**Kick-off: benchtop hot melt glue dispensing robot**

Contract assemblers of phones and earphones lay reactive hot melt glue by hand. Beads vary, and the operator stands idle while glue is laid. They want a benchtop robot. They buy ten or more at a time and compare offers on price and output per operator. We plan 300 a year.

**Work**
- Two fixtures in use, each up to 10 kg with its work. The operator loads one while the other is glued.
- Glue area 170 x 140 mm on each fixture, at any height from 10 to 100 mm above its mounting face.
- Horizontal moves at 500 mm/s, vertical at 200 mm/s. The vertical motion carries 5 kg, dispensing head included.
- Bead 0.8 mm in diameter at 80 mm/s, with glue of 5 Pa s. Position repeats within 0.1 mm.

**Glue**
- Customers stock 30 ml cartridges: 25 mm body, 42 x 29 mm finger flange, Luer lock outlet, good for 180 °C and 6 bar. They are changed without tools.
- Working temperature 130 °C, reached within 10 minutes. The cartridge must never pass 180 °C.

**Place**
- Bench space 950 mm wide, 700 mm deep and 750 mm high, under a shelf. The bench allows 75 kg for the machine.
- One 220 V socket, 400 W at most. Shop air at 0.6 MPa through 6 mm tube.
- Emergency stop to IEC 60204-1. It must stop all motion, keep the head from dropping and take the pressure off the glue.

**Money and making**
- Works cost €3,000. Tooling for the whole machine €20,000.
- We are a machining and sheet metal shop. One fitter builds each machine, and there is no time for shimming or for aligning on a surface plate.

---

## What the work asks of the axes

I accelerate at 5 m/s², which reaches 500 mm/s in 25 mm. A 10 kg fixture with about 2 kg of table then needs 12 × 5 = 60 N. The vertical slide, 5.5 kg with its saddle, needs 5.5 × (9.8 + 5) = 81 N going up.

The bead needs 0.5 mm² × 80 mm/s = 40 mm³/s. At 6 bar the air pushes on the 22.6 mm cartridge bore with 401 mm² × 0.6 MPa = 241 N, and the head must hold that.

## Loading one fixture while the other is glued

| Choice | Option | Result |
|---|---|---|
| Layout | One table for both fixtures | Loses: the operator would load a moving table |
| | Portal travelling over fixed fixtures | Loses: about 20 kg to move, 100 N at 5 m/s², and it sweeps over the operator's hands |
| | **Fixed portal with X and Z, two Y tables** | Each table moves alone, 12 kg at most |
| Drive | Ball screw, 10 mm lead | Loses: 3,000 rpm at 500 mm/s, where a stepper has little torque left; dearer |
| | **Toothed belt, 60 mm a turn** | 500 rpm; Z then needs a brake |
| Frame | Welded steel | Loses: must be machined after welding, and is heavier |
| | **Dowelled aluminium extrusions** | Squareness comes from machined parts, not from the fitter |
| Glue feed | Motor-driven plunger | Loses: a fifth drive, carried on Z |
| | **Shop air on the piston** | One tube to the head |

The fixture plates are 210 x 160 mm, with their centres 328 mm apart. X travels 500 mm, so the nozzle covers 191 mm of each plate's width. Y travels 300 mm: 160 mm brings the whole plate depth under the nozzle, and 134 mm parks a table behind it. At the front end, where it is loaded, the plate stands 6 mm ahead of the nozzle. Z travels 120 mm and takes the nozzle from 5 to 125 mm above the plates.

## One slide, used four times

Every axis has two 12 mm profile rails 60 mm apart, four blocks, a stepper, a 20-tooth pulley and a 15 mm belt. Sharing the layout serves the €3,000 aim, as do open-loop steppers in place of servos.

- **Y1, Y2:** 60 N needed; the motor gives 100 N at 500 mm/s.
- **X:** about 10 kg, so 50 N needed against 100 N.
- **Z:** 81 N needed against 165 N at 200 mm/s. The 2 N m brake holds 2 / 0.00955 = 209 N against 54 N of weight.

With 10 kg at a plate's corner, the worst block carries 25 + 88 + 67 = 180 N at rest. Blocks of this size are rated in kilonewtons.

Polyurethane buffers stand 1.5 mm beyond each stroke. Z's lower one therefore meets the saddle before the nozzle meets the table.

## A portal that stays still

The beam is a closed box 108 mm high and spans 660 mm. With I = 2.6 × 10⁶ mm⁴ in its weaker direction, front to back, 100 N at mid-span bends it by FL³/48EI = 0.003 mm.

The columns are only 30 mm wide in the direction of X. Two columns, held at both ends over 295 mm and taken without their inner webs, give 24EI/L³ = 10,600 N/mm, so 50 N sways them by 0.005 mm. Both figures leave out the joints.

Dowels locate the side rails, columns, beam and tables. The second dowel of a pair sits in a slot, so hole spacing need not be perfect.

## Heat where the glue is

An aluminium core surrounds the cartridge and holds two 50 W heaters. Core and glue store about 330 J/K, so 110 K takes 36 kJ / 100 W = 6 minutes before losses. The glue's middle lags: at a diffusivity of about 0.1 mm²/s its time constant is 11.3² / (5.8 × 0.1) = 220 s. Even in a bore at 130 °C from the start, it is 1.6 × 110 × e^(−600/220) = 11.5 K short after 10 minutes. A 167 °C thermal fuse sits in the core, below the cartridge's 180 °C.

The core stands on three stainless posts, 30 mm long, which pass about 0.04 W/K. They also earth the barrel and take the torque of a nozzle change. An 8 mm laminate plate separates the barrel from the slide.

The orifice is 0.6 mm in diameter and 5 mm long. At 4 bar it passes πΔp·r⁴/(8μL) = 51 mm³/s.

A laminate bridge holds the air cap down. Its bar is 19.5 x 14 mm with a 10 mm hole at the middle: 241 N × 84 mm / 4 over 253 mm³ gives 20 MPa, against about 100 MPa for cold laminate. The knob's preload, the thread's notch and creep in the heat have still to be worked out. To change a cartridge, the operator gives the knob six turns, swings the bridge forward, then twists and lifts the cap. The cap's bayonet brings the cartridge out.

## What each piece is made from

€20,000 rules out moulds and die castings. I plan eight extrusion dies, not yet quoted, because the left and right rails share one, as do the columns, and the X and Z covers.

| Pieces | Material | Process | What it asks of the shape |
|---|---|---|---|
| Side rails, fascia, columns, beam, slide bodies, covers | 6063-T6 | extruded, sawn, drilled; some routed | constant section, screw bosses in it |
| Fascia brackets, tray runners | 6063-T6 | sawn from stock angle and flat bar, drilled | stock sections, no die |
| Deck | 6061-T6 plate | routed | one thickness, 12 mm |
| Saddles, fixture, carriage and head plates, Z end plates, belt holders, forks, anchors, stops, terminal housing | 6061-T6 | milled | two set-ups for most |
| Barrel, core, air cap | 6061-T6 | turned, then milled or drilled | round about one axis |
| Nozzle, clamp stem, pivot bushes | stainless 303 | turned; nozzle flats milled | |
| Thrust ring | brass C360 | turned | |
| Collar, core ring | PTFE | turned, drilled; collar slot milled | |
| Bridge, insulating plate | phenolic laminate | milled | plain plate forms |
| Plinth, rear panel, side box and lid, flags, chain bracket | steel DC01 | laser-cut, folded where needed | clinched threads in thin sheet |
| Electrics tray | steel S235 | laser-cut | flat, 4 mm |
| Caps, Y end plates, hatch, Z motor cover, terminal lid | 5052-H32 | laser-cut; motor cover folded | |
| Belt pads | stainless 304 | laser-cut | flat |
| Power board | FR4 | etched, assembled | |

Motors, drivers, motion card, 350 W supply, rails, belts, temperature controller, pneumatics and drag chain are bought.

## Leads, air and the stop

Mains stays in the base, the left column and the side box; the chain and head see only 24 V. The chain carries the air tube, the heater lead, and Z's motor, brake and sensor leads.

The stop closes the Z brake, vents the cartridge and signals the motion card, which ramps X and Y down in 0.5 / 5 = 0.1 s. They have no brake and would coast if the drivers were cut at once. A timer on the power board therefore cuts the drivers after 0.15 s, whatever the card does.

The brake may take 50 ms, in which a free head would fall ½ × 9.8 × 0.05² = 12 mm. The Z motor holds meanwhile; if the mains fails, capacitors on the power board, yet to be sized, must feed it for that time.

## Building and servicing

1. Side rails and fascia go on the deck, then both Y slides, complete with covers and fixture plates.
2. The portal is assembled and bolted to the side rails, and the X slide is built on it.
3. On each axis: motor, rails, stops, fork and belt, then the saddle. The belt clamp is tightened through a key way in the slide's lip, and two jack screws set the tension.
4. The side box, the Z module, the chain and the head (wired on the bench) follow.
5. The electrics are built on a tray that slides into the plinth. For service it draws out at the rear, once the rear panel, two screws, its plugs and its mains and earth leads are off.

## Check against the brief

| Target | Verdict |
|---|---|
| Load one, glue the other | Not met yet: tables move separately, but the guard has still to allow it |
| 170 x 140 mm glue area | Met: 191 x 160 mm |
| Heights 10 to 100 mm | Met: 5 to 125 mm |
| 10 kg, 5 kg; 500 and 200 mm/s | Met by calculation at 5 m/s² |
| 0.8 mm bead at 80 mm/s | Met by calculation: 51 mm³/s at 4 bar; 40 needed |
| Repeat within 0.1 mm | To be tested |
| 130 °C in 10 minutes | Missed by calculation: the glue's middle is at least 11.5 K short; a cartridge preheater or a hotter start has to be worked out. Core to be tested: 6 minutes before losses |
| Below 180 °C | Fuse at 167 °C; overshoot to be tested |
| Cartridge change without tools | Met by knob and bayonet, with a 25.4 mm bore for the 25 mm body; the parts are hot, so gloves are needed |
| 950 x 700 x 750 mm | Met without guard and plugs: about 830 x 610 x 680 mm, chain at full travel; 90 mm of depth is left for the mains plug and the teach pendant's plug together, to be checked with their cable bends; angled plugs if straight ones are too long |
| 75 kg | Estimate 65 kg without the guard, to be weighed |
| 400 W | 13.6 A × 24 V = 326 W before supply losses; to be measured |
| 0.6 MPa air, 6 mm tube | Met: filter inlet takes it |
| Emergency stop | To be tested: Z is held, the glue vented, and X and Y ramp down in 0.5 / 5 = 0.1 s, before the timer cuts the drivers at 0.15 s. Not met if card or mains fails, see below |
| €3,000 | Not costed; parts and fitting to be priced before release; served by belts, steppers and the shared slide |
| €20,000 tooling | Not costed; dies and jigs to be quoted; served by eight dies and no moulds |
| 300 a year, no shimming | Served by dowels; jigs not designed yet; fitting time to be tested |

Trade-offs, of which I accept only the first and the last:
- There are no encoders, so a lost step shows only at the next homing.
- X and Y have no brake. If the motion card fails during a stop, they may run on for 500 × 0.15 = 75 mm and then coast, at worst to their buffers. If the mains fails, they coast at once. The brief wants all motion stopped, so this stays open: both need motor brakes, whose cost and current have to be worked out.
- Z has a brake, but if the card fails during a stop on the way down, motor and weight together, 165 + 54 = 219 N, can overcome its 209 N until the timer cuts the driver: 200 × 0.15 = 30 mm at most. The power board must instead cut Z's driver as soon as the brake has closed.
- The outer 19 mm of each plate is for clamping only.

The slots beside the X and Z covers are about 9 mm wide and admit a fingertip, and the front is open. This I don't accept: before release the machine needs an interlocked guard that still lets one table be loaded while the other is glued, and its fit in the bench space, its cost and its weight, for which 10 kg is left, have to be worked out. The model doesn't have the guard yet.

design.py (build123d, millimetres) builds the pieces and their assembly, and ends with product, the parts list, where each made piece names the folder of its shop programs. Its other words: bodies: what moves as one, the first standing still; joins: how the copies of a body hold; joints: a tree, each at 0 in the pose drawn; stops: copies that meet at the end of a range; loops: pins that close a linkage; couples: gears, screws, belts and cables; cables: drawn only; order: each copy with the way it comes from, and how far; show: about six seconds of the product at work; carries: the load of its use; yearly: how many are made in a year; spec: the ratings, loads, sizes and flows of such a product; drives: what moves each axis; tools: tool points with their payload. Part 1 of 4:

FILE: design.py
"""Benchtop hot melt dispensing robot: a fixed gantry with X and Z, two Y tables and a heated cartridge head."""

import math
from collections import defaultdict
from contextlib import contextmanager

from build123d import *
from build123d.topology import SkipClean


# ---- Standard sizes
PITCH = {3: 0.5, 4: 0.7, 5: 0.8, 6: 1, 8: 1.25, 10: 1.5, 12: 1}  # metric coarse; M12 x 1 on panel fittings
CLEAR = {3: 3.4, 4: 4.5, 5: 5.5, 6: 6.6, 8: 9}  # ISO 273 medium
CAP_HEAD = {3: (5.5, 2.5), 4: (7, 3), 5: (8.5, 4), 6: (10, 5)}  # ISO 4762: head, key
BUTTON_HEAD = {3: (5.7, 2), 4: (7.6, 2.5)}  # ISO 7380: head, key
SUNK_HEAD = {3: (6.72, 2), 4: (8.96, 2.5), 5: (11.2, 3)}  # ISO 10642: head, key
COUNTERBORE = {3: 6.5, 4: 7.8, 5: 9.5, 6: 11}
DOWEL_D, DOWEL_L, PIN_FIT = 4, 12, 0.02  # ISO 2338; holes are reamed this much under to press, over to slip
DOWEL_SLOT, DOWEL_IN, REAM_STOCK = (DOWEL_D + 2, DOWEL_D + PIN_FIT), 6.5, (0.2, 0.7)  # slot for the second dowel of a pair; pressed length; how much smaller and deeper the drill goes
SPACER_D, SPACER_L = 10, 8

# ---- Base
BASE_W, BASE_D, DECK_Z, LIP_Z = 720, 600, 155, 81
DECK_T = 12
SIDE_W, SIDE_WALL, SIDE_FLANGE, LEDGE_W = 30, 4, 6, 18  # walls and ledge
INNER_X, SIDE_X = BASE_W / 2 - SIDE_W, (BASE_W - SIDE_W) / 2
FASCIA_D, FASCIA_SLOPE, FASCIA_WALL, FASCIA_BACK, CAP_T = 56, 44, 3, 5, 3
FASCIA_PORTS = [(5, LIP_Z + 5), (FASCIA_D - 5, DECK_Z - 5)]
START_X, RESET_X, STOP_X, PURGE_X = (-170, 125), 180, 235, 290
BUTTON_D, STOP_D = 19, 22  # standard panel holes
ANGLE_LEG, ANGLE_T, ANGLE_L, ANGLE_X, ANGLE_HOLE = 20, 3, 50, (-270, 0, 270), 12
ANGLE_FRONT, ANGLE_TOP = (-8, 8), (-19, 19)
PLINTH_W, PLINTH_Y, FOOT_H, STEEL_T, PLINTH_FLANGE, PLINTH_LIP = 710, 10, 22, 2, 22, 22
REAR_Y = BASE_D - STEEL_T
LEDGE_SCREW_X, LEDGE_SCREW_Y, LEDGE_DOWEL_Y, DECK_SEAM = INNER_X - 10, (90, 240, 390, 560), (370, 110), 0.2
PLINTH_SCREW_X, PLINTH_SCREW_Y = 341, (100, 325, 530)
FEET = [(x, y) for x in (-330, 330) for y in (62, 570)]  # beside the walls that carry the weight
PENDANT_AT, PENDANT_SHELL, PENDANT_CUT, PENDANT_SCREWS = (-265, 50), (19.3, 10.7), (20.5, 11.4), 25  # D-sub DE-9, IEC 60807-3
ROCKER_AT, ROCKER_CUT = (243, 51), (28, 22)
REAR_SCREW_X, SILL_H = (-290, -90, 90, 290), 9.5
REAR_LOW, REAR_HIGH = [(x, FOOT_H + 13) for x in REAR_SCREW_X[::3]], [(x, DECK_Z - DECK_T / 2) for x in REAR_SCREW_X]
INLET_AT, INLET_CUT, FAN_AT, FAN_HOLES, VENT_X, REAR_EARTH = (265, 90), (28, 32), (0, 92), 50, -260, (225, 72)

# ---- Electrics
TRAY_W, TRAY_D, TRAY_T, TRAY_Y = 540, 330, 4, 320
RUNNER_X, RUNNER_Y, RUNNER_W, RUNNER_T, RUNNER_SCREW_Y = 235, (150, 590), 16, 10, (220, 540)
TRAY_Z = FOOT_H + STEEL_T + RUNNER_T + TRAY_T
TRAY_CATCH_Y, TRAY_SCREW_Y, TRAY_CATCH = 167, 473, (4, 8, 5, 5, 9, 4)  # shoulder screw: thread, shoulder and head, each by diameter and length
TRAY_CATCHES, TRAY_SCREWS = [[(x, y) for x in (-RUNNER_X, RUNNER_X)] for y in (TRAY_CATCH_Y, TRAY_SCREW_Y)]
RUNNER_SCREWS = [(x, y) for x in (-RUNNER_X, RUNNER_X) for y in RUNNER_SCREW_Y]
DRIVER_AT, DRIVER_HOLES = {"x": (-195, 425), "y1": (-65, 425), "y2": (65, 425), "z": (195, 425)}, 112
SUPPLY_AT, SUPPLY_HOLES = (145, 285), (150, 50)
CARD_AT, CARD_HOLES = (-187, 260), 140
MAINS_AT, MAINS_HOLES, EARTH_AT, PLINTH_EARTH, DECK_EARTH = (170, 190), 80, (250, 205), (300, 160), (292, 300)
BOARD_AT, BOARD_W, BOARD_D, BOARD_T, BOARD_POST = (-42, 270), 124, 130, 1.6, 12
BOARD_HOLES = [(x, y) for x in (-57, 57) for y in (-60, -15, 60)]
BOARD_PLUGS = {"z": (-42, 58), "x": (-27, 58), "y1": (-12, 58), "y2": (3, 58), "heater": (21, 58), "supply": (41, 58),
               "card": (-40, -58), "valve": (-21, -58), "brake": (-6, -58), "reset": (10, -58), "stop": (25, -58), "fan": (42, -58)}

# ---- Gantry
COLUMN_Y, COLUMN_D, COLUMN_TOP, COLUMN_WALL, BOSS_D = 365, 112, 560, 4, 11
COLUMN_MID, COLUMN_H = COLUMN_Y + COLUMN_D / 2, COLUMN_TOP - CAP_T - DECK_Z
COLUMN_WEBS, COLUMN_PORTS = (-24, 24), (-50.5, -24, 24, 50.5)
WAYS, WAY_Z = ((0, 18), (37.5, 14)), 112  # cable ways down the columns: place and hole
BEAM_Z, BEAM_H, BEAM_WALL = 504, 108, 4
BEAM_PORTS = [(y, z) for y in (-12, 12) for z in (-47, 47)]
BEAM_DOWELS, FOOT_DOWEL, FOOT_PAD = [(0, -47), (0, 47)], (7.5, COLUMN_PORTS[-1]), 46
COVER_W, COVER_FLAT, COVER_T, COVER_UNDER, X_COVER_L = 86, 71, 3.5, 33, 716
X_COVER_SCREWS = (704, 50)
BEAM_Y = COLUMN_Y + COVER_UNDER
BEAM_D = COLUMN_D - COVER_UNDER
HATCH_A, HATCH_CUT, HATCH, HATCH_SCREWS = 258, (124, 62), (132, 86), (112, 74)  # 54 mm for a hand before the motor's socket
BEAM_HOLE_X, BEAM_HOLE_D, BEAM_RUN_Z, UNDER_MOTOR_Z = -245, 22, 532, 467

# ---- The slide that all four axes share: x along the stroke toward the motor, y across, z up from its back
BODY_W, BODY_INSIDE, BODY_H, FLOOR_T, SEAT_Z = 104, 90, 18, 6, 5  # the lip leaves a slot of 6 under the Y cover, too low for a fingertip
GUARD_H = 24  # the lips of X and Z, which keep fingers from the belt
BODY_PORTS = [(-48.5, 10), (48.5, 10)]
STROKE = {"x": 500, "y": 300, "z": 120}  # at the end of Z the nozzle stands 5 over the bare table, and the buffer stops an overrun short of it
MOTOR_A = {"x": 286.5, "y": 210, "z": 138}
BELT_L = {"x": 1245, "y": 900, "z": 543}
RAIL_SCREWS = {"x": 8, "y": 6, "z": 4}
RAIL_W, RAIL_H, RAIL_PITCH, RAIL_END, RAIL_SINK, RAIL_Y, RAIL_EXTRA = 12, 8, 25, 10, 4.5, 30, 105  # MGN12
BLOCK_L, BLOCK_W, BLOCK_H, BLOCK_HOLES, BLOCK_A = 34.7, 27, 13, (15, 20), 30  # MGN12C
MOTOR_W, MOTOR_HOLES, MOTOR_PILOT, MOTOR_FLANGE, SHAFT_D, SHAFT_FLAT = 57, 47.14, 38.1, 5.5, 8, 3.5  # NEMA 23
MOTOR_L, Z_MOTOR_W, MOTOR_PLUG, BRAKE_D, BRAKE_L, DECK_WINDOW = {"x": 76, "y": 76, "z": 65}, 60, 15.5, 50, 28, 64
TEETH, BELT_PITCH, BELT_W, BELT_MID, PULLEY_R, BELT_BACK, FLAT_Z = 20, 3, 15, 18, 9.17, 10.4, 3  # HTD 3M
SADDLE_Z, SADDLE_L, SADDLE_TOP, WING_TOP, RISER_TOP, RISER_W = SEAT_Z + BLOCK_H, 96, 31, 22.5, 38, 12
TUNNEL_W, TUNNEL_TOP, HOLDER_POCKET, BLOCK_SCREW_Z = 30, 26.5, (32, 20), 23
TABLE_SADDLE_W, TABLE_SCREWS = 156, (62, 144)
HEAD_SADDLE_W, HEAD_SCREW_PITCH, HEAD_SCREW_Y = 112, 38, 49
TABLE_DOWELS, HEAD_DOWELS = [[(0, -y), (0, y)] for y in (TABLE_SCREWS[1] / 2, HEAD_SCREW_Y)]
HOLDER_L, HOLDER_Y, HOLDER_Z, HOLDER_SLOT, HOLDER_FLOOR, PAD_T = 37, (-6, 19.5), 7, 5.6, 10.3, 3
HOLDER_BACK, HOLDER_FOOT, HOLDER_RELIEF, PAD_LEG = 20, 22, 11.2, 1.4
HOLDER_SCREWS, HOLDER_SET_Z, GROOVE_D = [(-6, 1), (6, 1)], 16.4, 2
KEY_WAY = 4.5  # through one lip at mid-stroke, for a 2 mm key to the holder's set screws
HOLDER_GROOVES = [((k + 0.5) * BELT_PITCH, 9) for k in range(-6, 6)]  # six teeth of each belt end
IDLER_H, IDLER_HUB, IDLER_PIN, IDLER_PIN_L, FORK_MOUTH = 18, (8, 19), 5, 24, 19.3
FORK_W, FORK_WEB, FORK_TOP, FORK_TOE, FORK_LOCK, FORK_GAP = 20, (-22, -14), 30.5, 24, 17.5, 2
JACKS = [(-5.5, 17), (5.5, 17)]
ANCHOR_T, ANCHOR_W, ANCHOR_H, ANCHOR_SCREW = 10, 40, 20, 15
BUFFER_D, BUFFER_H, BUFFER_STUD, BUFFER_AT, OVERRUN = 15, 10, 15, (30.5, 24.5), 1.5  # stops a loaded table driven in at full speed
END_T, END_W, END_SCREWS, END_SINK = 16, 27, 16, 5.5
SENSOR_Y, FLAG_REACH, SENSOR_SCREWS = -37.5, 16, [(6.5, -4), (6.5, 4)]
FLAG_T, FLAG_SCREWS = 1, [(-28.5, 21.5), (-28.5, 27.5)]
BODY_SCREW_Y, BODY_SCREWS, BODY_DOWELS = 17, {"y": (-160, 0, 150), "z": (-13, 47)}, {"y": (-100, 100), "z": (-13, 47)}

# ---- Y modules and tables
Y_X, Y_MID, Y_BODY_L = 164, 325, 526
Y_COVER_W, Y_COVER_TOP, Y_COVER_T, Y_COVER_EDGE, Y_EAR_Z = 128, 35, 2, 12, 24
Y_COVER_PORTS = [(-60, 30), (60, 30)]
TABLE_W, TABLE_D, PLATE_T, PLATE_SINK, TABLE_GRID, TABLE_PINS, TABLE_PIN_D = 210, 160, 10, 5.5, 42, (136, 66), 6
TABLE_PIN_DEPTH = 6.5  # blind, so that a fixture's dowel stays off the cover

# ---- Z module
HEAD_X, Z_MID, Z_BODY, Z_END_T = -248, 486.5, (-127.5, 179), 8
Z_SLIDE_AT = 56  # above the middle of its stroke
Z_DOWN = -Z_SLIDE_AT - STROKE["z"] / 2
Z_Y = BEAM_Y - RISER_TOP - PLATE_T
Z_TOP = Z_BODY[1] + Z_END_T
Z_COVER_SCREW_Y, Z_COVER_SCREW_IN = 16, 3.5
HEAD_PLATE_W, HEAD_PLATE = 114, (-188.5, 34.5)
HOOD_W, HOOD_H, HOOD_POST, SHEET_T = 88, 95, 95, 1.5
HOOD_POSTS, HOOD_SCREWS, HOOD_SLOT = [(143.5, -36), (143.5, 36)], [(-28, 8), (28, 8)], (12, 38)

# ---- Drag chain, 16 x 20 inside
LINK_P, LINK_W, LINK_H, LINK_TURN, LINK_RUN = 23, 28, 20, 30, 12
CHAIN_X, CHAIN_Y, CHAIN_Z = -202, 462.5, BEAM_Z + (BEAM_H + LINK_H) / 2
CHAIN_SCREW, CHAIN_SCREW_Y = 19, (-5, 5)
BEND_LINKS = 180 // LINK_TURN
CHAIN_TOP = CHAIN_Z + LINK_P / math.tan(math.radians(LINK_TURN / 2))
SHELF_A, HOOD_SLOT_AT = CHAIN_TOP - LINK_H / 2 - Z_MID, (CHAIN_TOP - Z_MID, 2)
IN_CHAIN = {"motor": (5, -3.7, 0), "brake": (3, -8, 0), "sensor": (3, 0.6, 0), "air": (4, 6.3, -3), "heater": (5, 6.3, 3)}  # diameter, across, up

# ---- Head: z along the nozzle's axis, from the underside of the barrel
BARREL_Z, BARREL_D, BARREL_H, BARREL_NECK, BARREL_SHOULDER = 361, 70, 125, 61, 111
BARREL_BORE, BARREL_FLOOR, BARREL_FLAT, PIVOT_FLAT_Z = 52, 6, 33, 93
BARREL_SLOTS = [(48, 43, 10, 13), (115, 33, 6.5, 18)]  # height, length, width, floor
BARREL_SCREWS = [(x, z) for x in (-6.5, 6.5) for z in (20, 75)]
LEAD_ANGLE, LEAD_Z, LEAD_D, LEAD_HOLE, WIRE_D = 25, 24, 4.5, 5.5, 1  # nine PTFE wires, 3.6 across, in a glass-fibre sleeve
INSULATOR_W, INSULATOR_Z, INSULATOR_T = 92, (-4, 94), 8
INSULATOR_SCREWS, INSULATOR_DOWELS = [(x, z) for x in (-39, 39) for z in (9, 84)], [(41, 1), (-41, 1)]
HEAD_BACK = BARREL_FLAT + INSULATOR_T
HEAD_Y = Z_Y - RISER_TOP - PLATE_T - HEAD_BACK
COLLAR_D, COLLAR_Z, COLLAR_TOP, COLLAR_SLOT = 34, -14, 9, (18, 9)
NOZZLE_D, NOZZLE_TIP, NOZZLE_CONE, NOZZLE_FLATS, NOZZLE_THREAD, ORIFICE = 20, -37, -17, 17, 10, 0.6
NOZZLE_SEAT, NOZZLE_STUB, NOZZLE_TOP, GLUE_WAY, ORIFICE_TOP = COLLAR_Z + COLLAR_SLOT[1], 9, 15, 4, NOZZLE_TIP + 5
CORE_D, CORE_NECK, CORE_SHOULDER, CORE_TOP, RING_T = 48, 30, 36, 110, 3
POST_R, POST_ANGLES, POST_FLATS, POST_L = 21, (90, 210, 330), 5.5, CORE_SHOULDER - BARREL_FLOOR  # three stainless posts hold the core fast and pass 0.04 W/K
HEATER_D, HEATER_L, HEATER_R, PROBE, FUSE = 6, 55, 19.5, (4, 15), (6.4, 20)  # the fuse with its sleeve and return lead
PROBE_ANGLE, FUSE_ANGLE, CORE_EARTH = -90, 135, 55
CARTRIDGE_D, CARTRIDGE_BORE, CARTRIDGE_NECK_Z, CARTRIDGE_TOP, CARTRIDGE_PLAY, CARTRIDGE_SLOPE = 25, 22.6, 17.5, 119.5, 0.4, 0.3  # 30 ml syringe
CARTRIDGE_FLANGE, FLANGE_T = (42, 29), 2
LUER_TIP, LUER_MOUTH, LUER_TAPER, LUER_L, LUER_COLLAR, LUER_HUB = 4, 4.3, 0.06, 9.1, (8, 10, 7), 6.5  # ISO 80369-7; collar: inside, outside, length
AIR_CAP_D, AIR_CAP_TOP, NECK_D, NECK_TOP = 36, 149, 16, 161
CAP_FOOT, CAP_END, BAYONET_R, BAYONET_TURN, BAYONET_PIN = 50, CARTRIDGE_TOP - 11, 20, 34, (3, 5, 4, 2.5, 8, 2.5)
CAP_GROOVE, STEM_GROOVE = (19.3, 112, 2.65), (4.35, 157.4, 1.5)  # root, lower edge, width, for O-rings 19 x 2 and 4 x 1
STEM_THREAD, STEM_SOCKET, STEM_TIP, STEM_SHOULDER, STEM_HEAD, STEM_KNOB, STEM_PORT, THRUST_D = 10, 6, 154, 165, (199, 205), 16, 5, 13
BRIDGE_W, BRIDGE_LEG, BRIDGE_T, BRIDGE_Z, BRIDGE_BAR, PIVOT_Z = 92, 8, 14, (96.5, 196.5), 19.5, 104
BRIDGE_INSIDE, BRIDGE_UNDER = BRIDGE_W / 2 - BRIDGE_LEG, BRIDGE_Z[1] - BRIDGE_BAR
PIVOT_D, PIVOT_FLANGE, PIVOT_SINK, WAVE_GAP, SWING_STOP = 6.3, 12, 3.5, 0.6, (-(BRIDGE_T + DOWEL_D) / 2, PIVOT_Z - 6)
PIVOT_L = BRIDGE_W / 2 - PIVOT_SINK + 0.1 - BARREL_FLAT
CLAMP_OPEN, SWING = 6 * 360, round(2 * math.degrees(math.atan2(PIVOT_Z - SWING_STOP[1], -SWING_STOP[0])), 1)
TERMINAL_X, TERMINAL_Y, TERMINAL_Z, TERMINAL_PORT = (50, 82), 10, (51, 84), (68.5, 26)
TERMINAL_SCREWS, TERMINAL_LID_SCREW, TERMINAL_EARTH, TERMINAL_WALL = [(53.5, 58), (53.5, 77)], (78.5, 80.5), (73, TERMINAL_Y + 9, 63), 3


def on_shoulder(d):
    """The point of the syringe's conical shoulder, and of its seat, at that diameter."""
    return d, CARTRIDGE_NECK_Z + CARTRIDGE_SLOPE * (d - LUER_COLLAR[1])


# Turned pieces, as (diameter, z) from the lower end up: the outside, then the bore. Bores, core
BARREL = ([(BARREL_D - 6, 0), (BARREL_D, 3), (BARREL_D, BARREL_SHOULDER - 1), (BARREL_D - 2, BARREL_SHOULDER), (BARREL_NECK, BARREL_SHOULDER), (BARREL_NECK, BARREL_H - 1), (BARREL_NECK - 2, BARREL_H)],
          [(COLLAR_D, 0), (COLLAR_D, BARREL_FLOOR), (BARREL_BORE, BARREL_FLOOR), (BARREL_BORE, BARREL_H - 0.5), (BARREL_BORE + 1, BARREL_H)])
COLLAR = ([(COLLAR_D - 6, COLLAR_Z), (COLLAR_D - 0.5, COLLAR_Z + 4), (COLLAR_D - 0.5, BARREL_FLOOR), (BARREL_BORE - 0.8, BARREL_FLOOR), (BARREL_BORE - 0.8, COLLAR_TOP)],
          [(NOZZLE_D + 0.5, COLLAR_Z), (NOZZLE_D + 0.5, COLLAR_TOP - 0.5), (NOZZLE_D + 1.5, COLLAR_TOP)])
CORE = ([(NOZZLE_D - 1, NOZZLE_SEAT), (NOZZLE_D, NOZZLE_SEAT + 0.5), (NOZZLE_D, COLLAR_TOP + 0.4), (CORE_NECK, COLLAR_TOP + 0.4), (CORE_NECK, CORE_SHOULDER), (CORE_D, CORE_SHOULDER), (CORE_D, CORE_TOP - 0.5), (CORE_D - 1, CORE_TOP)],
        [(NOZZLE_THREAD, NOZZLE_SEAT), (NOZZLE_THREAD, NOZZLE_STUB), (LUER_COLLAR[1] + 2, NOZZLE_STUB), on_shoulder(LUER_COLLAR[1] + 2), on_shoulder(CARTRIDGE_D + CARTRIDGE_PLAY),
         (CARTRIDGE_D + CARTRIDGE_PLAY, CORE_TOP - 1), (CARTRIDGE_D + 2, CORE_TOP)])
RING = ([(CORE_D + 2, CORE_TOP), (CORE_D + 2, CORE_TOP + RING_T)], [(CARTRIDGE_D + 2, CORE_TOP), (CARTRIDGE_D + 2, CORE_TOP + RING_T)])
NOZZLE = ([(1.6, NOZZLE_TIP), (NOZZLE_FLATS, NOZZLE_CONE - 2), (NOZZLE_D, NOZZLE_CONE), (NOZZLE_D, NOZZLE_SEAT), (NOZZLE_THREAD, NOZZLE_SEAT), (NOZZLE_THREAD, NOZZLE_STUB - 1), (NOZZLE_THREAD - 2, NOZZLE_STUB),
           (LUER_HUB, NOZZLE_STUB), (LUER_HUB, NOZZLE_TOP - 0.3), (LUER_HUB - 0.6, NOZZLE_TOP)],
          [(ORIFICE, NOZZLE_TIP), (ORIFICE, ORIFICE_TOP), (GLUE_WAY, ORIFICE_TOP + 1), (GLUE_WAY, NOZZLE_TOP - (LUER_MOUTH - GLUE_WAY) / LUER_TAPER), (LUER_MOUTH - 0.4 * LUER_TAPER, NOZZLE_TOP - 0.4), (LUER_MOUTH + 0.8, NOZZLE_TOP)])
AIR_CAP = ([(CARTRIDGE_BORE - 1.2, CAP_END), (CARTRIDGE_BORE - 0.2, CAP_END + 1.5), (CARTRIDGE_BORE - 0.2, CARTRIDGE_TOP), (CAP_FOOT - 1, CARTRIDGE_TOP), (CAP_FOOT, CARTRIDGE_TOP + 0.5), (CAP_FOOT, BARREL_H),
            (AIR_CAP_D, BARREL_H), (AIR_CAP_D, AIR_CAP_TOP - 1), (AIR_CAP_D - 2, AIR_CAP_TOP), (NECK_D, AIR_CAP_TOP), (NECK_D, NECK_TOP - 1), (NECK_D - 2, NECK_TOP)],
           [(4.2, CAP_END), (4.2, NECK_TOP - 10), (STEM_SOCKET, NECK_TOP - 10), (STEM_SOCKET, NECK_TOP - 1.2), (STEM_SOCKET + 1.4, NECK_TOP)])
STEM = ([(3.2, STEM_TIP), (STEM_SOCKET - 0.08, STEM_TIP + 2.4), (STEM_SOCKET - 0.08, NECK_TOP), (STEM_SOCKET + 0.04, NECK_TOP + 0.4), (STEM_SOCKET + 0.04, STEM_SHOULDER), (STEM_THREAD - 2, STEM_SHOULDER),
         (STEM_THREAD, STEM_SHOULDER + 1), (STEM_THREAD, STEM_HEAD[0]), (STEM_KNOB, STEM_HEAD[0]), (STEM_KNOB, STEM_HEAD[1])],
        [(2.5, STEM_TIP), (2.5, 172), (4.2, 172.5), (4.2, STEM_HEAD[0]), (STEM_PORT, STEM_HEAD[0]), (STEM_PORT, STEM_HEAD[1])])
THRUST_RING = ([(THRUST_D, NECK_TOP), (THRUST_D, STEM_SHOULDER - 1.5), (STEM_THREAD, STEM_SHOULDER)], [(STEM_SOCKET, NECK_TOP), (STEM_SOCKET, STEM_SHOULDER - 0.3), (STEM_SOCKET + 0.6, STEM_SHOULDER)])
PIVOT_BUSH = ([(PIVOT_FLANGE, 0), (PIVOT_FLANGE, BRIDGE_INSIDE - WAVE_GAP - BARREL_FLAT), (PIVOT_D, BRIDGE_INSIDE - WAVE_GAP - BARREL_FLAT), (PIVOT_D, PIVOT_L - 0.3), (PIVOT_D - 0.4, PIVOT_L)], [(4.2, 0), (4.2, PIVOT_L)])
NOZZLE_RELIEF, STEM_RELIEF = (7.8, NOZZLE_SEAT, 2.65), (7.8, STEM_HEAD[0] - 2.65, 2.65)  # the stem has 2.5 of take-up before its knob meets the bridge

# ---- Side box: x across its front, y into it, z up from its underside
BOX_W, BOX_H, BOX_Z = 102, 295, 263
BOX_D, BOX_TAB = 110, 18
BOX_X = -(BASE_W + BOX_W) / 2
CONTROLLER_Z, GAUGE_Z, SUCK_BACK_Z, REGULATOR_Z = 217, 148, 93, 41
CONTROLLER_CUT, GAUGE_D, REGULATOR_D, FITTING_D = 45, 40, 30, 12  # 1/16 DIN cut-out
OUTLET_AT, SOCKET_AT, AIR_INLET_AT = (-20, 35), (24, 35), (-25, 88)
BOX_SCREWS = [(y, z) for y in (24, 92) for z in (15, 280)]
BOX_WAY_Z, BOX_EARTH, BOX_POST = 25, (85, 255), 6
RELAY_AT, RELAY_HOLES, VALVE_AT, VALVE_HOLES = (80, 155), 48, (85, 80), 60
LID_REAR_SCREWS, LID_SIDE_SCREWS = [(x, z) for x in (-30, 30) for z in (11, BOX_H - 11)], [(11, 70), (11, 255)]

UP, DOWN, RIGHT, LEFT, BACK, FRONT = (0, 0, 1), (0, 0, -1), (1, 0, 0), (-1, 0, 0), (0, 1, 0), (0, -1, 0)
CUT, STANDING = Mode.SUBTRACT, (Align.CENTER, Align.CENTER, Align.MIN)


# ---- Places that follow from the sizes
def about(size, middle=0):
    return middle - size / 2, middle + size / 2


def corners(along, across, x=0, y=0):
    return [(a, b) for a in about(along, x) for b in about(across, y)]


def polar(radius, angle, z):
    return radius * math.cos(math.radians(angle)), radius * math.sin(math.radians(angle)), z


def facing(point, way):
    """A place at the point whose z axis points that way."""
    return Location(Plane(point, x_dir=RIGHT if abs(Vector(way).X) < 0.01 else None, z_dir=way))


def cable_ways(side):
    return WAYS if side < 0 else WAYS[1:]


def beam_ways(side):
    """Holes from a column into the beam: place, diameter and height."""
    return [(*way, z) for way, z in zip(cable_ways(side), (BEAM_RUN_Z, UNDER_MOTOR_Z))]


def idler_at(axis):
    return MOTOR_A[axis] - (BELT_L[axis] - TEETH * BELT_PITCH) / 2


def sensor_at(axis):
    return (STROKE[axis] + SADDLE_L) / 2 + FLAG_REACH


def buffer_seat(axis):
    return (STROKE[axis] + SADDLE_L) / 2 + OVERRUN + BUFFER_H


def end_stops(axis):
    """Side and place of the blocks that carry the buffers. Z's lower buffer sits on its bottom plate."""
    return [(side, side * (buffer_seat(axis) + END_T / 2)) for side in ((1,) if axis == "z" else (-1, 1))]


def rail_seat(axis):
    return STROKE[axis] + RAIL_EXTRA + 11, RAIL_W + 0.1, 5.5


def rail_holes(axis):
    span = (STROKE[axis] + RAIL_EXTRA - 2 * RAIL_END) // RAIL_PITCH * RAIL_PITCH
    return [k * RAIL_PITCH - span / 2 for k in range(span // RAIL_PITCH + 1)]


def rail_screws(axis):
    row, count = rail_holes(axis), RAIL_SCREWS[axis]
    return [(row[round(k * (len(row) - 1) / (count - 1))], y) for y in (-RAIL_Y, RAIL_Y) for k in range(count)]


ANCHOR_A = idler_at("y") + FORK_WEB[0] - FORK_GAP - ANCHOR_T / 2
PILOT_BORE = MOTOR_PILOT + 0.1
BLOCKS = corners(2 * BLOCK_A, 2 * RAIL_Y)
BLOCK_SCREWS = [p for x, y in BLOCKS for p in corners(*BLOCK_HOLES, x, y)]
HEAD_SCREWS, CARRIAGE_SCREWS = [corners(k * HEAD_SCREW_PITCH, 2 * HEAD_SCREW_Y) for k in (1, 2)]
CORE_POSTS = [polar(POST_R, angle, 0)[:2] for angle in POST_ANGLES]
RING_SCREWS = [(0, y) for y in about(2 * HEATER_R)]
BAYONET_PINS = [polar(BAYONET_R, angle - BAYONET_TURN, CARTRIDGE_TOP) for angle in (90, 270)]
BOARD_POSTS = [(BOARD_AT[0] + x, BOARD_AT[1] + y) for x, y in BOARD_HOLES]
UNIT_SCREWS = [(x, y) for (mid, y), span in [*((at, DRIVER_HOLES) for at in DRIVER_AT.values()), (CARD_AT, CARD_HOLES), (MAINS_AT, MAINS_HOLES)] for x in about(span, mid)]
SLOPE = Location((0, FASCIA_SLOPE / 2, DECK_Z - FASCIA_SLOPE / 2), (45, 0, 0))
HEAD_A = BARREL_Z - Z_MID - Z_SLIDE_AT


# ---- Features, each added to the part that is being built
def block(xs, ys, zs, mode=Mode.ADD):
    with Locations((sum(xs) / 2, sum(ys) / 2, sum(zs) / 2)):
        Box(abs(xs[1] - xs[0]), abs(ys[1] - ys[0]), abs(zs[1] - zs[0]), mode=mode)


def rod(d, zs, at=(0, 0), mode=Mode.ADD):
    with Locations((*at, zs[0])):
        Cylinder(d / 2, zs[1] - zs[0], align=STANDING, mode=mode)


def pad(size, radius, zs, at=((0, 0),), plane=Plane.XY, mode=Mode.ADD):
    """Rectangles with round corners, or slots, between two heights over a plane."""
    with BuildSketch(plane.offset(zs[0])) as sketch:
        with Locations(*at):
            if 2 * radius < min(size):
                RectangleRounded(*size, radius)
            else:
                SlotOverall(max(size), min(size), rotation=90 * (size[1] > size[0]))
    extrude(sketch.sketch, zs[1] - zs[0], dir=plane.z_dir, mode=mode)


def hexagon(flats, zs, mode=Mode.ADD):
    with BuildSketch(Plane.XY.offset(zs[0])) as sketch:
        RegularPolygon(flats / 2, 6, major_radius=False)
    extrude(sketch.sketch, zs[1] - zs[0], dir=UP, mode=mode)


def prism(section, plane, span, mode=Mode.ADD):
    extrude(plane.offset(span[0]) * section, span[1] - span[0], dir=plane.z_dir, mode=mode)


def outline(points):
    """A sketch through the points; a third number rounds that corner."""
    if sum(a[0] * b[1] - a[1] * b[0] for a, b in zip(points, points[1:] + points[:1])) < 0:
        points = points[::-1]
    with BuildSketch(mode=Mode.PRIVATE) as sketch:
        Polygon(*[p[:2] for p in points], align=None)
        for x, y, radius in [p for p in points if len(p) == 3]:
            fillet(sketch.vertices().sort_by_distance((x, y, 0))[0], radius)
    return sketch.sketch


def mirrored(half):
    return outline(half + [(-x, *rest) for x, *rest in half[::-1]])


def turned(outside, inside=None, *grooves, plane=Plane.XZ):
    inside = inside or [(0, outside[0][1]), (0, outside[-1][1])]
    revolve(plane * outline([(d / 2, z) for d, z in outside + inside[::-1]]), Axis.Z)
    for root, z, width in grooves:
        revolve(plane * outline([(root / 2, z), (root, z), (root, z + width), (root / 2, z + width)]), Axis.Z, mode=CUT)


def folded(path, thickness, plane, span):
    """Sheet bent square at an inside radius of one thickness. The path is its outer skin, counter-clockwise."""
    ways = [(Vector(b) - Vector(a)).normalized() for a, b in zip(path, path[1:])]
    inward = [Vector(-w.Y, w.X) * thickness for w in ways]
    inner = [tuple(Vector(p) + a + b)[:2] for p, a, b in zip(path, [Vector()] + inward, inward + [Vector()])]
    skins = [[skin[0], *[(*p, radius) for p in skin[1:-1]], skin[-1]] for skin, radius in ((path, 2 * thickness), (inner[::-1], thickness))]
    prism(outline(skins[0] + skins[1]), plane, span)


def holes(points, way, d, depth):
    with Locations(*[facing(p, way) for p in points]):
        Cylinder(d / 2, depth, align=STANDING, mode=CUT)


def wells(points, way, d, depth):
    """Blind holes that end in the drill's point."""
    holes(points, way, d, depth)
    with Locations(*[facing(p, way) * Pos(0, 0, depth) for p in points]):
        Cone(d / 2, 0.05, 0.3 * (d - 0.1), align=STANDING, mode=CUT)


def blind_threads(points, way, d, depth):
    holes(points, way, d, depth)
    holes(points, way, d - PITCH[d], depth + 2.5 * PITCH[d])


def blind_reamed(points, way, d=DOWEL_D - PIN_FIT, depth=DOWEL_IN):
    holes(points, way, d, depth)
    wells(points, way, round(d) - REAM_STOCK[0], depth + REAM_STOCK[1])


def dowel_slot(at, along, zs, plane=Plane.XY):
    """along: 0 or 1, the plane's axis in which the dowel is free."""
    pad(DOWEL_SLOT[::-1] if along else DOWEL_SLOT, DOWEL_SLOT[1] / 2, zs, [at], plane, CUT)


def dowel_pair(points, zs, plane=Plane.XY):
    """A slip hole for the first dowel, and a slot that points to it for the second."""
    holes([plane.from_local_coords((*points[0], zs[0]))], plane.z_dir, DOWEL_D + PIN_FIT, zs[1] - zs[0])
    dowel_slot(points[1], points[0][0] == points[1][0], zs, plane)


def blind_dowel_pair(points, z):
    """The same in the underside of a plate."""
    blind_reamed(at_z(z, points[:1]), UP, DOWEL_D + PIN_FIT, DOWEL_L / 2)
    dowel_slot(points[1], points[0][0] == points[1][0], (z, z + DOWEL_L / 2))


def counterbores(points, way, d, depth, sink):
    holes(points, way, CLEAR[d], depth)
    holes(points, way, COUNTERBORE[d], sink)


def countersinks(points, way, d, depth):
    holes(points, way, CLEAR[d], depth)
    with Locations(*[facing(p, way) for p in points]):
        Cone(SUNK_HEAD[d][0] / 2, d / 2, (SUNK_HEAD[d][0] - d) / 2, align=STANDING, mode=CUT)


def at_x(x, points):
    return [(x, y, z) for y, z in points]


def at_y(y, points):
    return [(x, y, z) for x, z in points]


def at_z(z, points):
    return [(x, y, z) for x, y in points]


# ---- Base
def under_modules(points):
    return [(x - across, Y_MID + along) for x in (-Y_X, Y_X) for along, across in points]


def make_deck():
    with BuildPart() as deck:
        block(about(2 * (INNER_X - DECK_SEAM)), (FASCIA_D, REAR_Y), (0, DECK_T))
        pad((DECK_WINDOW, DECK_WINDOW), 6, (0, DECK_T), under_modules([(MOTOR_A["y"], 0)]), mode=CUT)
        holes(at_z(0, under_modules([(sensor_at("y"), SENSOR_Y)])), UP, CLEAR[5], DECK_T)
        holes(at_z(0, under_modules([(a, y) for a in BODY_SCREWS["y"] for y in about(2 * BODY_SCREW_Y)])), UP, 5, DECK_T)
        holes(at_z(0, under_modules([(a, 0) for a in BODY_DOWELS["y"]])), UP, DOWEL_D - PIN_FIT, DECK_T)
        blind_threads([(x, y, 0) for x in about(2 * LEDGE_SCREW_X) for y in LEDGE_SCREW_Y], UP, 5, 7.5)
        blind_reamed([(x, y, 0) for x in about(2 * LEDGE_SCREW_X) for y in LEDGE_DOWEL_Y], UP)
        blind_threads([(x + dx, FASCIA_D + ANGLE_HOLE, 0) for x in ANGLE_X for dx in ANGLE_TOP], UP, 4, 8.1)
        blind_threads([(*DECK_EARTH, 0)], UP, 4, 8.1)
        blind_threads([(x, REAR_Y, DECK_T / 2) for x in REAR_SCREW_X], FRONT, 4, 8)
    return deck.part


def side_rail_section(side):
    height, half = DECK_Z - LIP_Z, SIDE_W / 2
    ledge = height - DECK_T
    rim = [(-half, 0, 1), (half, 0, 2), (half, height, 0.5), (-half, height, 1), (-half, ledge), (-half - LEDGE_W, ledge, 1), (-half - LEDGE_W, ledge - SIDE_FLANGE, 1), (-half, ledge - SIDE_FLANGE, 2)]
    with BuildSketch(mode=Mode.PRIVATE) as section:
        add(outline([(side * x, *rest) for x, *rest in rim]))
        with Locations((0, height / 2)):
            RectangleRounded(SIDE_W - 2 * SIDE_WALL, height - 2 * SIDE_FLANGE, 1.5, mode=CUT)
    return section.sketch


def side_rail(side):
    height = DECK_Z - LIP_Z
    with BuildPart() as rail:
        prism(side_rail_section(side), Plane.XZ, (-REAR_Y, -FASCIA_D))
        counterbores([(0, COLUMN_MID + y, 0) for y in COLUMN_PORTS], UP, 6, height, SIDE_FLANGE)
        holes([(side * (LEDGE_SCREW_X - SIDE_X), y, height - DECK_T) for y in LEDGE_SCREW_Y], DOWN, CLEAR[5], SIDE_FLANGE)
        holes([(side * (PLINTH_SCREW_X - SIDE_X), y, 0) for y in PLINTH_SCREW_Y], UP, 5, SIDE_FLANGE)
        dowel_pair([(side * (LEDGE_SCREW_X - SIDE_X), y) for y in LEDGE_DOWEL_Y], (height - DECK_T - SIDE_FLANGE, height - DECK_T))
        if side < 0:  # one dowel in each column's foot sets the portal square to the tables
            holes([(FOOT_DOWEL[0], COLUMN_MID + FOOT_DOWEL[1], height)], DOWN, DOWEL_D + PIN_FIT, SIDE_FLANGE)
        else:
            dowel_slot((-FOOT_DOWEL[0], COLUMN_MID + FOOT_DOWEL[1]), 0, (height - SIDE_FLANGE - 2, height))
        for y, d in cable_ways(side):
            holes([(0, COLUMN_MID + y, height)], DOWN, d, SIDE_FLANGE)
            holes([(0, COLUMN_MID + y, WAY_Z - LIP_Z)], (-side, 0, 0), d, SIDE_W)
    return rail.part


def make_left_side_rail():
    return side_rail(-1)


def make_right_side_rail():
    return side_rail(1)


def fascia_outline(wall=0, back=0):
    lean, radius = wall * math.tan(math.radians(22.5)), 4 - wall
    return outline([(wall, LIP_Z + wall, radius), (FASCIA_D - back, LIP_Z + wall), (FASCIA_D - back, DECK_Z - wall), (FASCIA_SLOPE + lean, DECK_Z - wall, radius + 2), (wall, DECK_Z - FASCIA_SLOPE - lean, radius + 2)])


def fascia_section():
    with BuildSketch(mode=Mode.PRIVATE) as section:
        add(fascia_outline())
        add(fascia_outline(FASCIA_WALL, FASCIA_BACK), mode=CUT)
        with Locations((PLINTH_Y + 6, LIP_Z)):
            Rectangle(FASCIA_D, 45, align=Align.MIN, mode=CUT)  # open to the inside of the base
        with Locations(*FASCIA_PORTS):
            RectangleRounded(7, 7, 2)
    return section.sketch


def make_fascia():
    half = BASE_W / 2 - CAP_T
    with BuildPart() as fascia:
        prism(fascia_section(), Plane.YZ, (-half, half))
        for xs, d in (((*START_X, RESET_X, PURGE_X), BUTTON_D), ((STOP_X,), STOP_D)):
            holes([(SLOPE * Pos(x, 0, 0)).position for x in xs], (0, 1, -1), d + 0.5, FASCIA_WALL + 1)
        holes([(x + dx, FASCIA_D, DECK_Z - DECK_T - ANGLE_HOLE) for x in ANGLE_X for dx in ANGLE_FRONT], FRONT, 4, FASCIA_BACK)
        for side in (-1, 1):
            blind_threads(at_x(side * half, FASCIA_PORTS), (-side, 0, 0), 3, 8)
    return fascia.part


def fascia_cap(side):
    with BuildPart() as cap:
        prism(fascia_outline(), Plane.YZ, about(CAP_T))
        countersinks(at_x(side * CAP_T / 2, FASCIA_PORTS), (-side, 0, 0), 3, CAP_T)
    return cap.part


def make_left_fascia_cap():
    return fascia_cap(-1)


def make_right_fascia_cap():
    return fascia_cap(1)


def make_fascia_bracket():
    with BuildPart() as angle:
        prism(outline([(0, 0), (ANGLE_LEG, 0), (ANGLE_LEG, ANGLE_T), (ANGLE_T, ANGLE_T), (ANGLE_T, ANGLE_LEG), (0, ANGLE_LEG)]), Plane.YZ, about(ANGLE_L))
        holes([(x, ANGLE_HOLE, 0) for x in ANGLE_FRONT], UP, CLEAR[4], ANGLE_T)
        holes([(x, 0, ANGLE_HOLE) for x in ANGLE_TOP], BACK, CLEAR[4], ANGLE_T)
    return angle.part


def make_plinth():
    half, bend = PLINTH_W / 2, 2 * STEEL_T
    with BuildPart() as plinth:
        folded([(PLINTH_FLANGE - half, LIP_Z), (-half, LIP_Z), (-half, FOOT_H), (half, FOOT_H), (half, LIP_Z), (half - PLINTH_FLANGE, LIP_Z)], STEEL_T, Plane.XZ, (bend - REAR_Y, -PLINTH_Y - bend))
        folded([(PLINTH_Y, LIP_Z - 0.3), (PLINTH_Y, FOOT_H), (REAR_Y, FOOT_H), (REAR_Y, FOOT_H + PLINTH_LIP)], STEEL_T, Plane.YZ, about(PLINTH_W - 2 * bend))
        block(about(PLINTH_W - 2 * STEEL_T - 1), (PLINTH_Y, PLINTH_Y + STEEL_T), (FOOT_H + bend + 1, LIP_Z - 0.3))
        for side in (-1, 1):  # the side walls run past the front and show their edges
            block((side * half, side * (half - STEEL_T)), (PLINTH_Y, PLINTH_Y + bend), (FOOT_H + bend + 1, LIP_Z - bend - 1))
        front = (-PLINTH_Y - STEEL_T, -PLINTH_Y)
        pad(ROCKER_CUT, 0.5, front, [ROCKER_AT], Plane.XZ, CUT)
        pad(PENDANT_CUT, 1.5, front, [PENDANT_AT], Plane.XZ, CUT)
        pad((PENDANT_SCREWS + CLEAR[3], CLEAR[3]), CLEAR[3] / 2, front, [PENDANT_AT], Plane.XZ, CUT)
        fixings = [(x, y) for x in about(2 * PLINTH_SCREW_X) for y in PLINTH_SCREW_Y]
        holes(at_z(LIP_Z, fixings), DOWN, CLEAR[5] + 0.3, STEEL_T)
        holes(at_z(FOOT_H, fixings), UP, COUNTERBORE[5], STEEL_T)  # the driver's way to the flanges
        holes(at_z(FOOT_H, FEET), UP, CLEAR[8], STEEL_T)
        holes([(*PLINTH_EARTH, FOOT_H)], UP, 4 - PIN_FIT, STEEL_T)  # clinch stud M4
        holes(at_z(FOOT_H, RUNNER_SCREWS), UP, CLEAR[4], STEEL_T)
        block(about(TRAY_W + 10), (REAR_Y - STEEL_T, REAR_Y), (FOOT_H + SILL_H, LIP_Z), CUT)  # the tray draws out over this sill
        holes(at_y(REAR_Y, REAR_LOW), FRONT, 5.4, STEEL_T)  # clinch nuts M4
    return plinth.part


def make_rear_panel():
    through = (-STEEL_T, 0)
    with BuildPart() as panel:
        prism(mirrored([(PLINTH_W / 2, FOOT_H, 4), (PLINTH_W / 2, LIP_Z, 1), (BASE_W / 2, LIP_Z, 2), (BASE_W / 2, DECK_Z, 1)]), Plane.XZ, through)
        pad(INLET_CUT, 1, through, [INLET_AT], Plane.XZ, CUT)
        pad((4, 40), 2, through, [(x + 7 * k, FAN_AT[1]) for x, n in ((FAN_AT[0], 3), (VENT_X, 6)) for k in range(-n, n + 1)], Plane.XZ, CUT)
        holes(at_y(0, corners(FAN_HOLES, FAN_HOLES, *FAN_AT)), BACK, CLEAR[4], STEEL_T)
        holes(at_y(0, REAR_LOW + REAR_HIGH), BACK, CLEAR[4] + 0.3, STEEL_T)
        holes(at_y(0, [REAR_EARTH]), BACK, 4 - PIN_FIT, STEEL_T)  # clinch stud M4
    return panel.part


def make_electrics_tray():
    with BuildPart() as tray:
        pad((TRAY_W, TRAY_D), 5, (-TRAY_T, 0), [(0, TRAY_Y)])
        holes(at_z(0, UNIT_SCREWS), DOWN, 4, TRAY_T)
        holes(at_z(0, TRAY_SCREWS + corners(*SUPPLY_HOLES, *SUPPLY_AT)), DOWN, CLEAR[4], TRAY_T)
        holes([(*EARTH_AT, 0)], DOWN, 4 - PIN_FIT, TRAY_T)  # clinch stud M4
        holes(at_z(0, BOARD_POSTS), DOWN, 4.2, TRAY_T)  # clinch standoffs M3
        edge, side = TRAY_Y - TRAY_D / 2, CLEAR[5] / 2
        for x, y in TRAY_CATCHES:  # flared slots that run under the heads of the runners' shoulder screws
            prism(Pos(x, 0) * mirrored([(side + 4, edge), (side, edge + 6), (side, y + side, 2.5)]), Plane.XY, (-TRAY_T, 0), CUT)
    return tray.part


def make_tray_runner():
    with BuildPart() as runner:
        block(about(RUNNER_W), RUNNER_Y, about(RUNNER_T))
        holes([(0, y, RUNNER_T / 2) for y in (TRAY_CATCH_Y, TRAY_SCREW_Y, *RUNNER_SCREW_Y)], DOWN, 4, RUNNER_T)
    return runner.part


def make_power_board():
    with BuildPart() as board:
        block(about(BOARD_W), about(BOARD_D), (0, BOARD_T))
        holes(at_z(0, BOARD_HOLES), UP, 3.2, BOARD_T)
    return board.part


# ---- Gantry
def column_section():
    with BuildSketch(mode=Mode.PRIVATE) as section:
        RectangleRounded(SIDE_W, COLUMN_D, 1)
        Rectangle(SIDE_W - 2 * COLUMN_WALL, 2 * COLUMN_PORTS[-1], mode=CUT)
        with Locations(*[(0, y) for y in COLUMN_WEBS]):
            Rectangle(SIDE_W - COLUMN_WALL, COLUMN_WALL)
        with Locations(*[(0, y) for y in COLUMN_PORTS]):
            Circle(BOSS_D / 2 - 0.2)
        with Locations((0, FOOT_DOWEL[1])):
            Rectangle(SIDE_W - COLUMN_WALL, 2 * (FOOT_DOWEL[1] - FOOT_PAD))
    return section.sketch


def column(side):
    outer, inward, beam = side * SIDE_W / 2, (-side, 0, 0), BEAM_Z - DECK_Z
    with BuildPart() as post:
        prism(column_section(), Plane.XY, (0, COLUMN_H))
        blind_threads([(0, y, 0) for y in COLUMN_PORTS], UP, 6, 16)
        blind_threads([(0, y, COLUMN_H) for y in COLUMN_WEBS], DOWN, 3, 8)
        counterbores([(outer, y, beam + z) for y, z in BEAM_PORTS], inward, 6, SIDE_W, COLUMN_WALL)
        blind_reamed([(-side * FOOT_DOWEL[0], FOOT_DOWEL[1], 0)], UP)
        dowel_pair([(y, beam + z) for y, z in BEAM_DOWELS], sorted((-outer, side * COLUMN_WALL - outer)), Plane.YZ)
        holes([(side * (X_COVER_SCREWS[0] / 2 - SIDE_X), -COLUMN_D / 2, z) for z in about(X_COVER_SCREWS[1], beam)], BACK, 3, 6)
        for y, d, z in beam_ways(side):
            holes([(0, y, z - DECK_Z)], inward, d, SIDE_W)
        if side > 0:
            counterbores([(outer, BEAM_Y - COLUMN_MID - z, beam + y) for y, z in JACKS], inward, 4, SIDE_W, COLUMN_WALL)
        else:
            holes([(outer, WAYS[0][0], BOX_Z + BOX_WAY_Z - DECK_Z)], inward, WAYS[0][1], COLUMN_WALL)
            holes([(outer, y - COLUMN_D / 2, BOX_Z + z - DECK_Z) for y, z in BOX_SCREWS], inward, 4, COLUMN_WALL)
    return post.part


def make_left_column():
    return column(-1)


def make_right_column():
    return column(1)


def make_column_cap():
    with BuildPart() as cap:
        pad((SIDE_W, COLUMN_D), 1, (0, CAP_T))
        countersinks([(0, y, CAP_T) for y in COLUMN_WEBS], DOWN, 3, CAP_T)
    return cap.part


def slide_floor(axis):
    """Rail seats, the motor's pilot and the threads that every axis has in its floor."""
    *size, radius = rail_seat(axis)
    pad(size, radius, (SEAT_Z, FLOOR_T), [(0, -RAIL_Y), (0, RAIL_Y)], mode=CUT)
    rod(PILOT_BORE, (0, FLOOR_T), (MOTOR_A[axis], 0), CUT)
    sensor = [(sensor_at(axis) + x, SENSOR_Y + y) for x, y in SENSOR_SCREWS]
    holes(at_z(0, rail_screws(axis) + sensor), UP, 3, FLOOR_T)
    holes([(a, y, 0) for _, a in end_stops(axis) for y in about(END_SCREWS, BUFFER_AT[0])], UP, 4, FLOOR_T)
    holes(at_z(0, corners(MOTOR_HOLES, MOTOR_HOLES, MOTOR_A[axis]) + [(idler_at(axis) + FORK_LOCK, 0)]), UP, 4, FLOOR_T)
    rod(CLEAR[5], (0, FLOOR_T), (sensor_at(axis), SENSOR_Y), CUT)
    if axis in BODY_SCREWS:
        countersinks([(a, y, FLOOR_T) for a in BODY_SCREWS[axis] for y in about(2 * BODY_SCREW_Y)], DOWN, 5, FLOOR_T)
        dowel_pair([(a, 0) for a in BODY_DOWELS[axis]], (0, FLOOR_T))


def beam_ports(ports=BEAM_PORTS):
    return [(z, BEAM_Y - COLUMN_MID - y) for y, z in ports]


def beam_section():
    with BuildSketch(mode=Mode.PRIVATE) as section:
        add(mirrored([(BEAM_H / 2, -BEAM_D, 0.5), (BEAM_H / 2, GUARD_H, 1.5), (BODY_INSIDE / 2 + 1, GUARD_H, 1), (BODY_INSIDE / 2 + 1, FLOOR_T, 0.5)]))
        add(mirrored([(BEAM_H / 2 - BEAM_WALL, BEAM_WALL - BEAM_D, 2), (BEAM_H / 2 - BEAM_WALL, 0, 2)]), mode=CUT)
        with Locations(*beam_ports(BEAM_DOWELS)):
            RectangleRounded(BOSS_D + 1, BOSS_D + 2 * BEAM_PORTS[-1][0], 2.5)
    return section.sketch

def make_beam():
    with BuildPart() as beam:
        prism(beam_section(), Plane.YZ, about(2 * INNER_X))
        slide_floor("x")
        holes([(0, BODY_INSIDE / 2, HOLDER_SET_Z)], BACK, KEY_WAY, (BEAM_H - BODY_INSIDE) / 2)
        for side in (-1, 1):
            blind_threads(at_x(side * INNER_X, beam_ports()), (-side, 0, 0), 6, 18)
            blind_reamed(at_x(side * INNER_X, beam_ports(BEAM_DOWELS)), (-side, 0, 0))
        pad(HATCH_CUT, 6, (-BEAM_D, BEAM_WALL - BEAM_D), [(HATCH_A, 0)], mode=CUT)
        holes(at_z(-BEAM_D, corners(*HATCH_SCREWS, HATCH_A)), UP, 3, BEAM_WALL)
        holes([(-BEAM_HOLE_X, -BEAM_H / 2, BEAM_Y - COLUMN_MID - WAYS[1][0])], BACK, BEAM_HOLE_D, BEAM_WALL)
        holes([(CHAIN_SCREW - CHAIN_X, -BEAM_H / 2, BEAM_Y - CHAIN_Y + y) for y in CHAIN_SCREW_Y], BACK, 3, BEAM_WALL)
    return beam.part


def make_motor_hatch():
    with BuildPart() as hatch:
        pad(HATCH, 4, (-CAP_T, 0))
        pad((4, 50), 2, (-CAP_T, 0), [(8 * k, 0) for k in range(-6, 7)], mode=CUT)
        holes(at_z(0, corners(*HATCH_SCREWS)), DOWN, CLEAR[3], CAP_T)
    return hatch.part


def cover_section():
    return mirrored([(COVER_W / 2, COVER_UNDER, 0.4), (COVER_W / 2, COVER_UNDER + 1.6, 0.4), (COVER_FLAT / 2, COVER_UNDER + COVER_T)])


def make_x_cover():
    with BuildPart() as cover:
        prism(cover_section(), Plane.YZ, about(X_COVER_L))
        countersinks(at_z(COVER_UNDER + COVER_T, corners(*X_COVER_SCREWS)), DOWN, 3, COVER_T)
    return cover.part


# ---- Pieces of every slide
def body_section(lip):
    return mirrored([(BODY_W / 2, 0, 0.5), (BODY_W / 2, lip, 1.5), (BODY_INSIDE / 2, lip, 1), (BODY_INSIDE / 2, FLOOR_T, 0.4)])


def saddle(half_section, fixings, dowels):
    with BuildPart() as slide:
        prism(mirrored(half_section), Plane.YZ, about(SADDLE_L))
        block(about(SADDLE_L), about(TUNNEL_W), (SADDLE_Z, TUNNEL_TOP), CUT)
        pad((SADDLE_L, TUNNEL_W), 5.5, (SADDLE_Z, SADDLE_TOP), [(a, 0) for a in about(SADDLE_L + HOLDER_L)], mode=CUT)  # room for pulley and fork
        pad(HOLDER_POCKET, 5.5, (SADDLE_Z, TUNNEL_TOP), [(0, HOLDER_Y[1] + 0.1 - HOLDER_POCKET[1] / 2)], mode=CUT)  # backs the holder's wall against its set screws
        counterbores(at_z(SADDLE_TOP, BLOCK_SCREWS), DOWN, 3, SADDLE_TOP - SADDLE_Z, SADDLE_TOP - BLOCK_SCREW_Z)
        countersinks(at_z(SADDLE_TOP, HOLDER_SCREWS), DOWN, 3, SADDLE_TOP - TUNNEL_TOP)
        blind_threads(at_z(RISER_TOP, fixings), DOWN, 5, 13)
        blind_reamed(at_z(RISER_TOP, dowels), DOWN)
        blind_threads(at_x(SADDLE_L / 2, FLAG_SCREWS), LEFT, 3, 6)
    return slide.part


def make_table_saddle():
    edge, hump, sole = TABLE_SADDLE_W / 2, Y_COVER_W / 2 - Y_COVER_EDGE - 1.5, BODY_INSIDE / 2 - 1
    return saddle([(sole, SADDLE_Z), (sole, BODY_H + 1), (edge, BODY_H + 1), (edge, RISER_TOP), (edge - RISER_W, RISER_TOP), (edge - RISER_W, WING_TOP), (hump, WING_TOP), (hump, SADDLE_TOP)], corners(*TABLE_SCREWS), TABLE_DOWELS)


def make_gantry_saddle():
    edge, inner = HEAD_SADDLE_W / 2, HEAD_SADDLE_W / 2 - RISER_W
    return saddle([(inner, SADDLE_Z), (inner, GUARD_H + 1), (edge, GUARD_H + 1), (edge, RISER_TOP), (inner, RISER_TOP), (inner, SADDLE_TOP)], HEAD_SCREWS + CARRIAGE_SCREWS, HEAD_DOWELS)


def holder_outline():
    return mirrored([(HOLDER_L / 2, HOLDER_Y[0], 1), (HOLDER_L / 2, PULLEY_R), (HOLDER_BACK / 2, HOLDER_Y[1], 1)])


def make_belt_holder():
    with BuildPart() as holder:
        prism(holder_outline(), Plane.XY, (HOLDER_Z, TUNNEL_TOP))
        for side in (-1, 1):
            block((side * HOLDER_FOOT / 2, side * HOLDER_L), HOLDER_Y, (HOLDER_Z, HOLDER_RELIEF), CUT)  # passes over the fork's toe
        holes(at_z(TUNNEL_TOP, HOLDER_GROOVES), DOWN, GROOVE_D, TUNNEL_TOP - HOLDER_FLOOR)  # the belt's teeth lie in these
        block(about(HOLDER_L), (PULLEY_R, PULLEY_R + HOLDER_SLOT), (HOLDER_FLOOR, TUNNEL_TOP), CUT)
        blind_threads(at_z(TUNNEL_TOP, HOLDER_SCREWS), DOWN, 3, 7)
        holes([(x, HOLDER_Y[1], HOLDER_SET_Z) for x, _ in HOLDER_SCREWS], FRONT, 4, HOLDER_SLOT)
    return holder.part


def make_belt_pad():
    with BuildPart() as plate:
        edge, leg, end = (BELT_W + 0.5) / 2, HOLDER_FOOT / 2 + 0.4, (HOLDER_L - 1) / 2
        prism(mirrored([(end, -edge, 1), (end, edge + PAD_LEG, 1), (leg, edge + PAD_LEG), (leg, edge)]), Plane.XY, (0, PAD_T))  # its legs straddle the holder's foot
    return plate.part


def make_idler_fork():
    low, high = about(FORK_MOUTH, BELT_MID)
    back, web = FORK_WEB
    with BuildPart() as fork:
        prism(outline([(back, FLOOR_T), (FORK_TOE, FLOOR_T), (FORK_TOE, low), (web, low, 3.5), (web, high, 3.5), (6, high), (7, high + 0.8), (7, FORK_TOP), (back, FORK_TOP)]), Plane.XZ, about(FORK_W))
        rod(IDLER_PIN - PIN_FIT, (FLOOR_T, FORK_TOP), mode=CUT)
        with Locations(facing((0, 0, FORK_TOP), DOWN)):
            Cone(IDLER_PIN / 2 + 0.3, 1, IDLER_PIN / 2 - 0.7, align=STANDING, mode=CUT)  # lead-in
        pad((CLEAR[4] + 2 * FORK_GAP, CLEAR[4]), CLEAR[4] / 2, (FLOOR_T, low), [(FORK_LOCK, 0)], mode=CUT)
        holes(at_x(back, JACKS), RIGHT, 4, web - back)
    return fork.part


def make_tension_anchor():
    with BuildPart() as anchor:
        block(about(ANCHOR_T), about(ANCHOR_W), (FLOOR_T, FLOOR_T + ANCHOR_H))
        holes([(0, y, FLOOR_T) for y in about(2 * ANCHOR_SCREW)], UP, CLEAR[4], ANCHOR_H)
        holes(at_x(-ANCHOR_T / 2, JACKS), RIGHT, CLEAR[4], ANCHOR_T)
    return anchor.part


def make_end_stop():
    with BuildPart() as stop:
        block(about(END_T), about(END_W, BUFFER_AT[0]), (FLOOR_T, SADDLE_TOP))
        counterbores([(0, y, SADDLE_TOP) for y in about(END_SCREWS, BUFFER_AT[0])], DOWN, 4, SADDLE_TOP, END_SINK)
        holes([(-END_T / 2, *BUFFER_AT)], RIGHT, 4, END_T)
    return stop.part
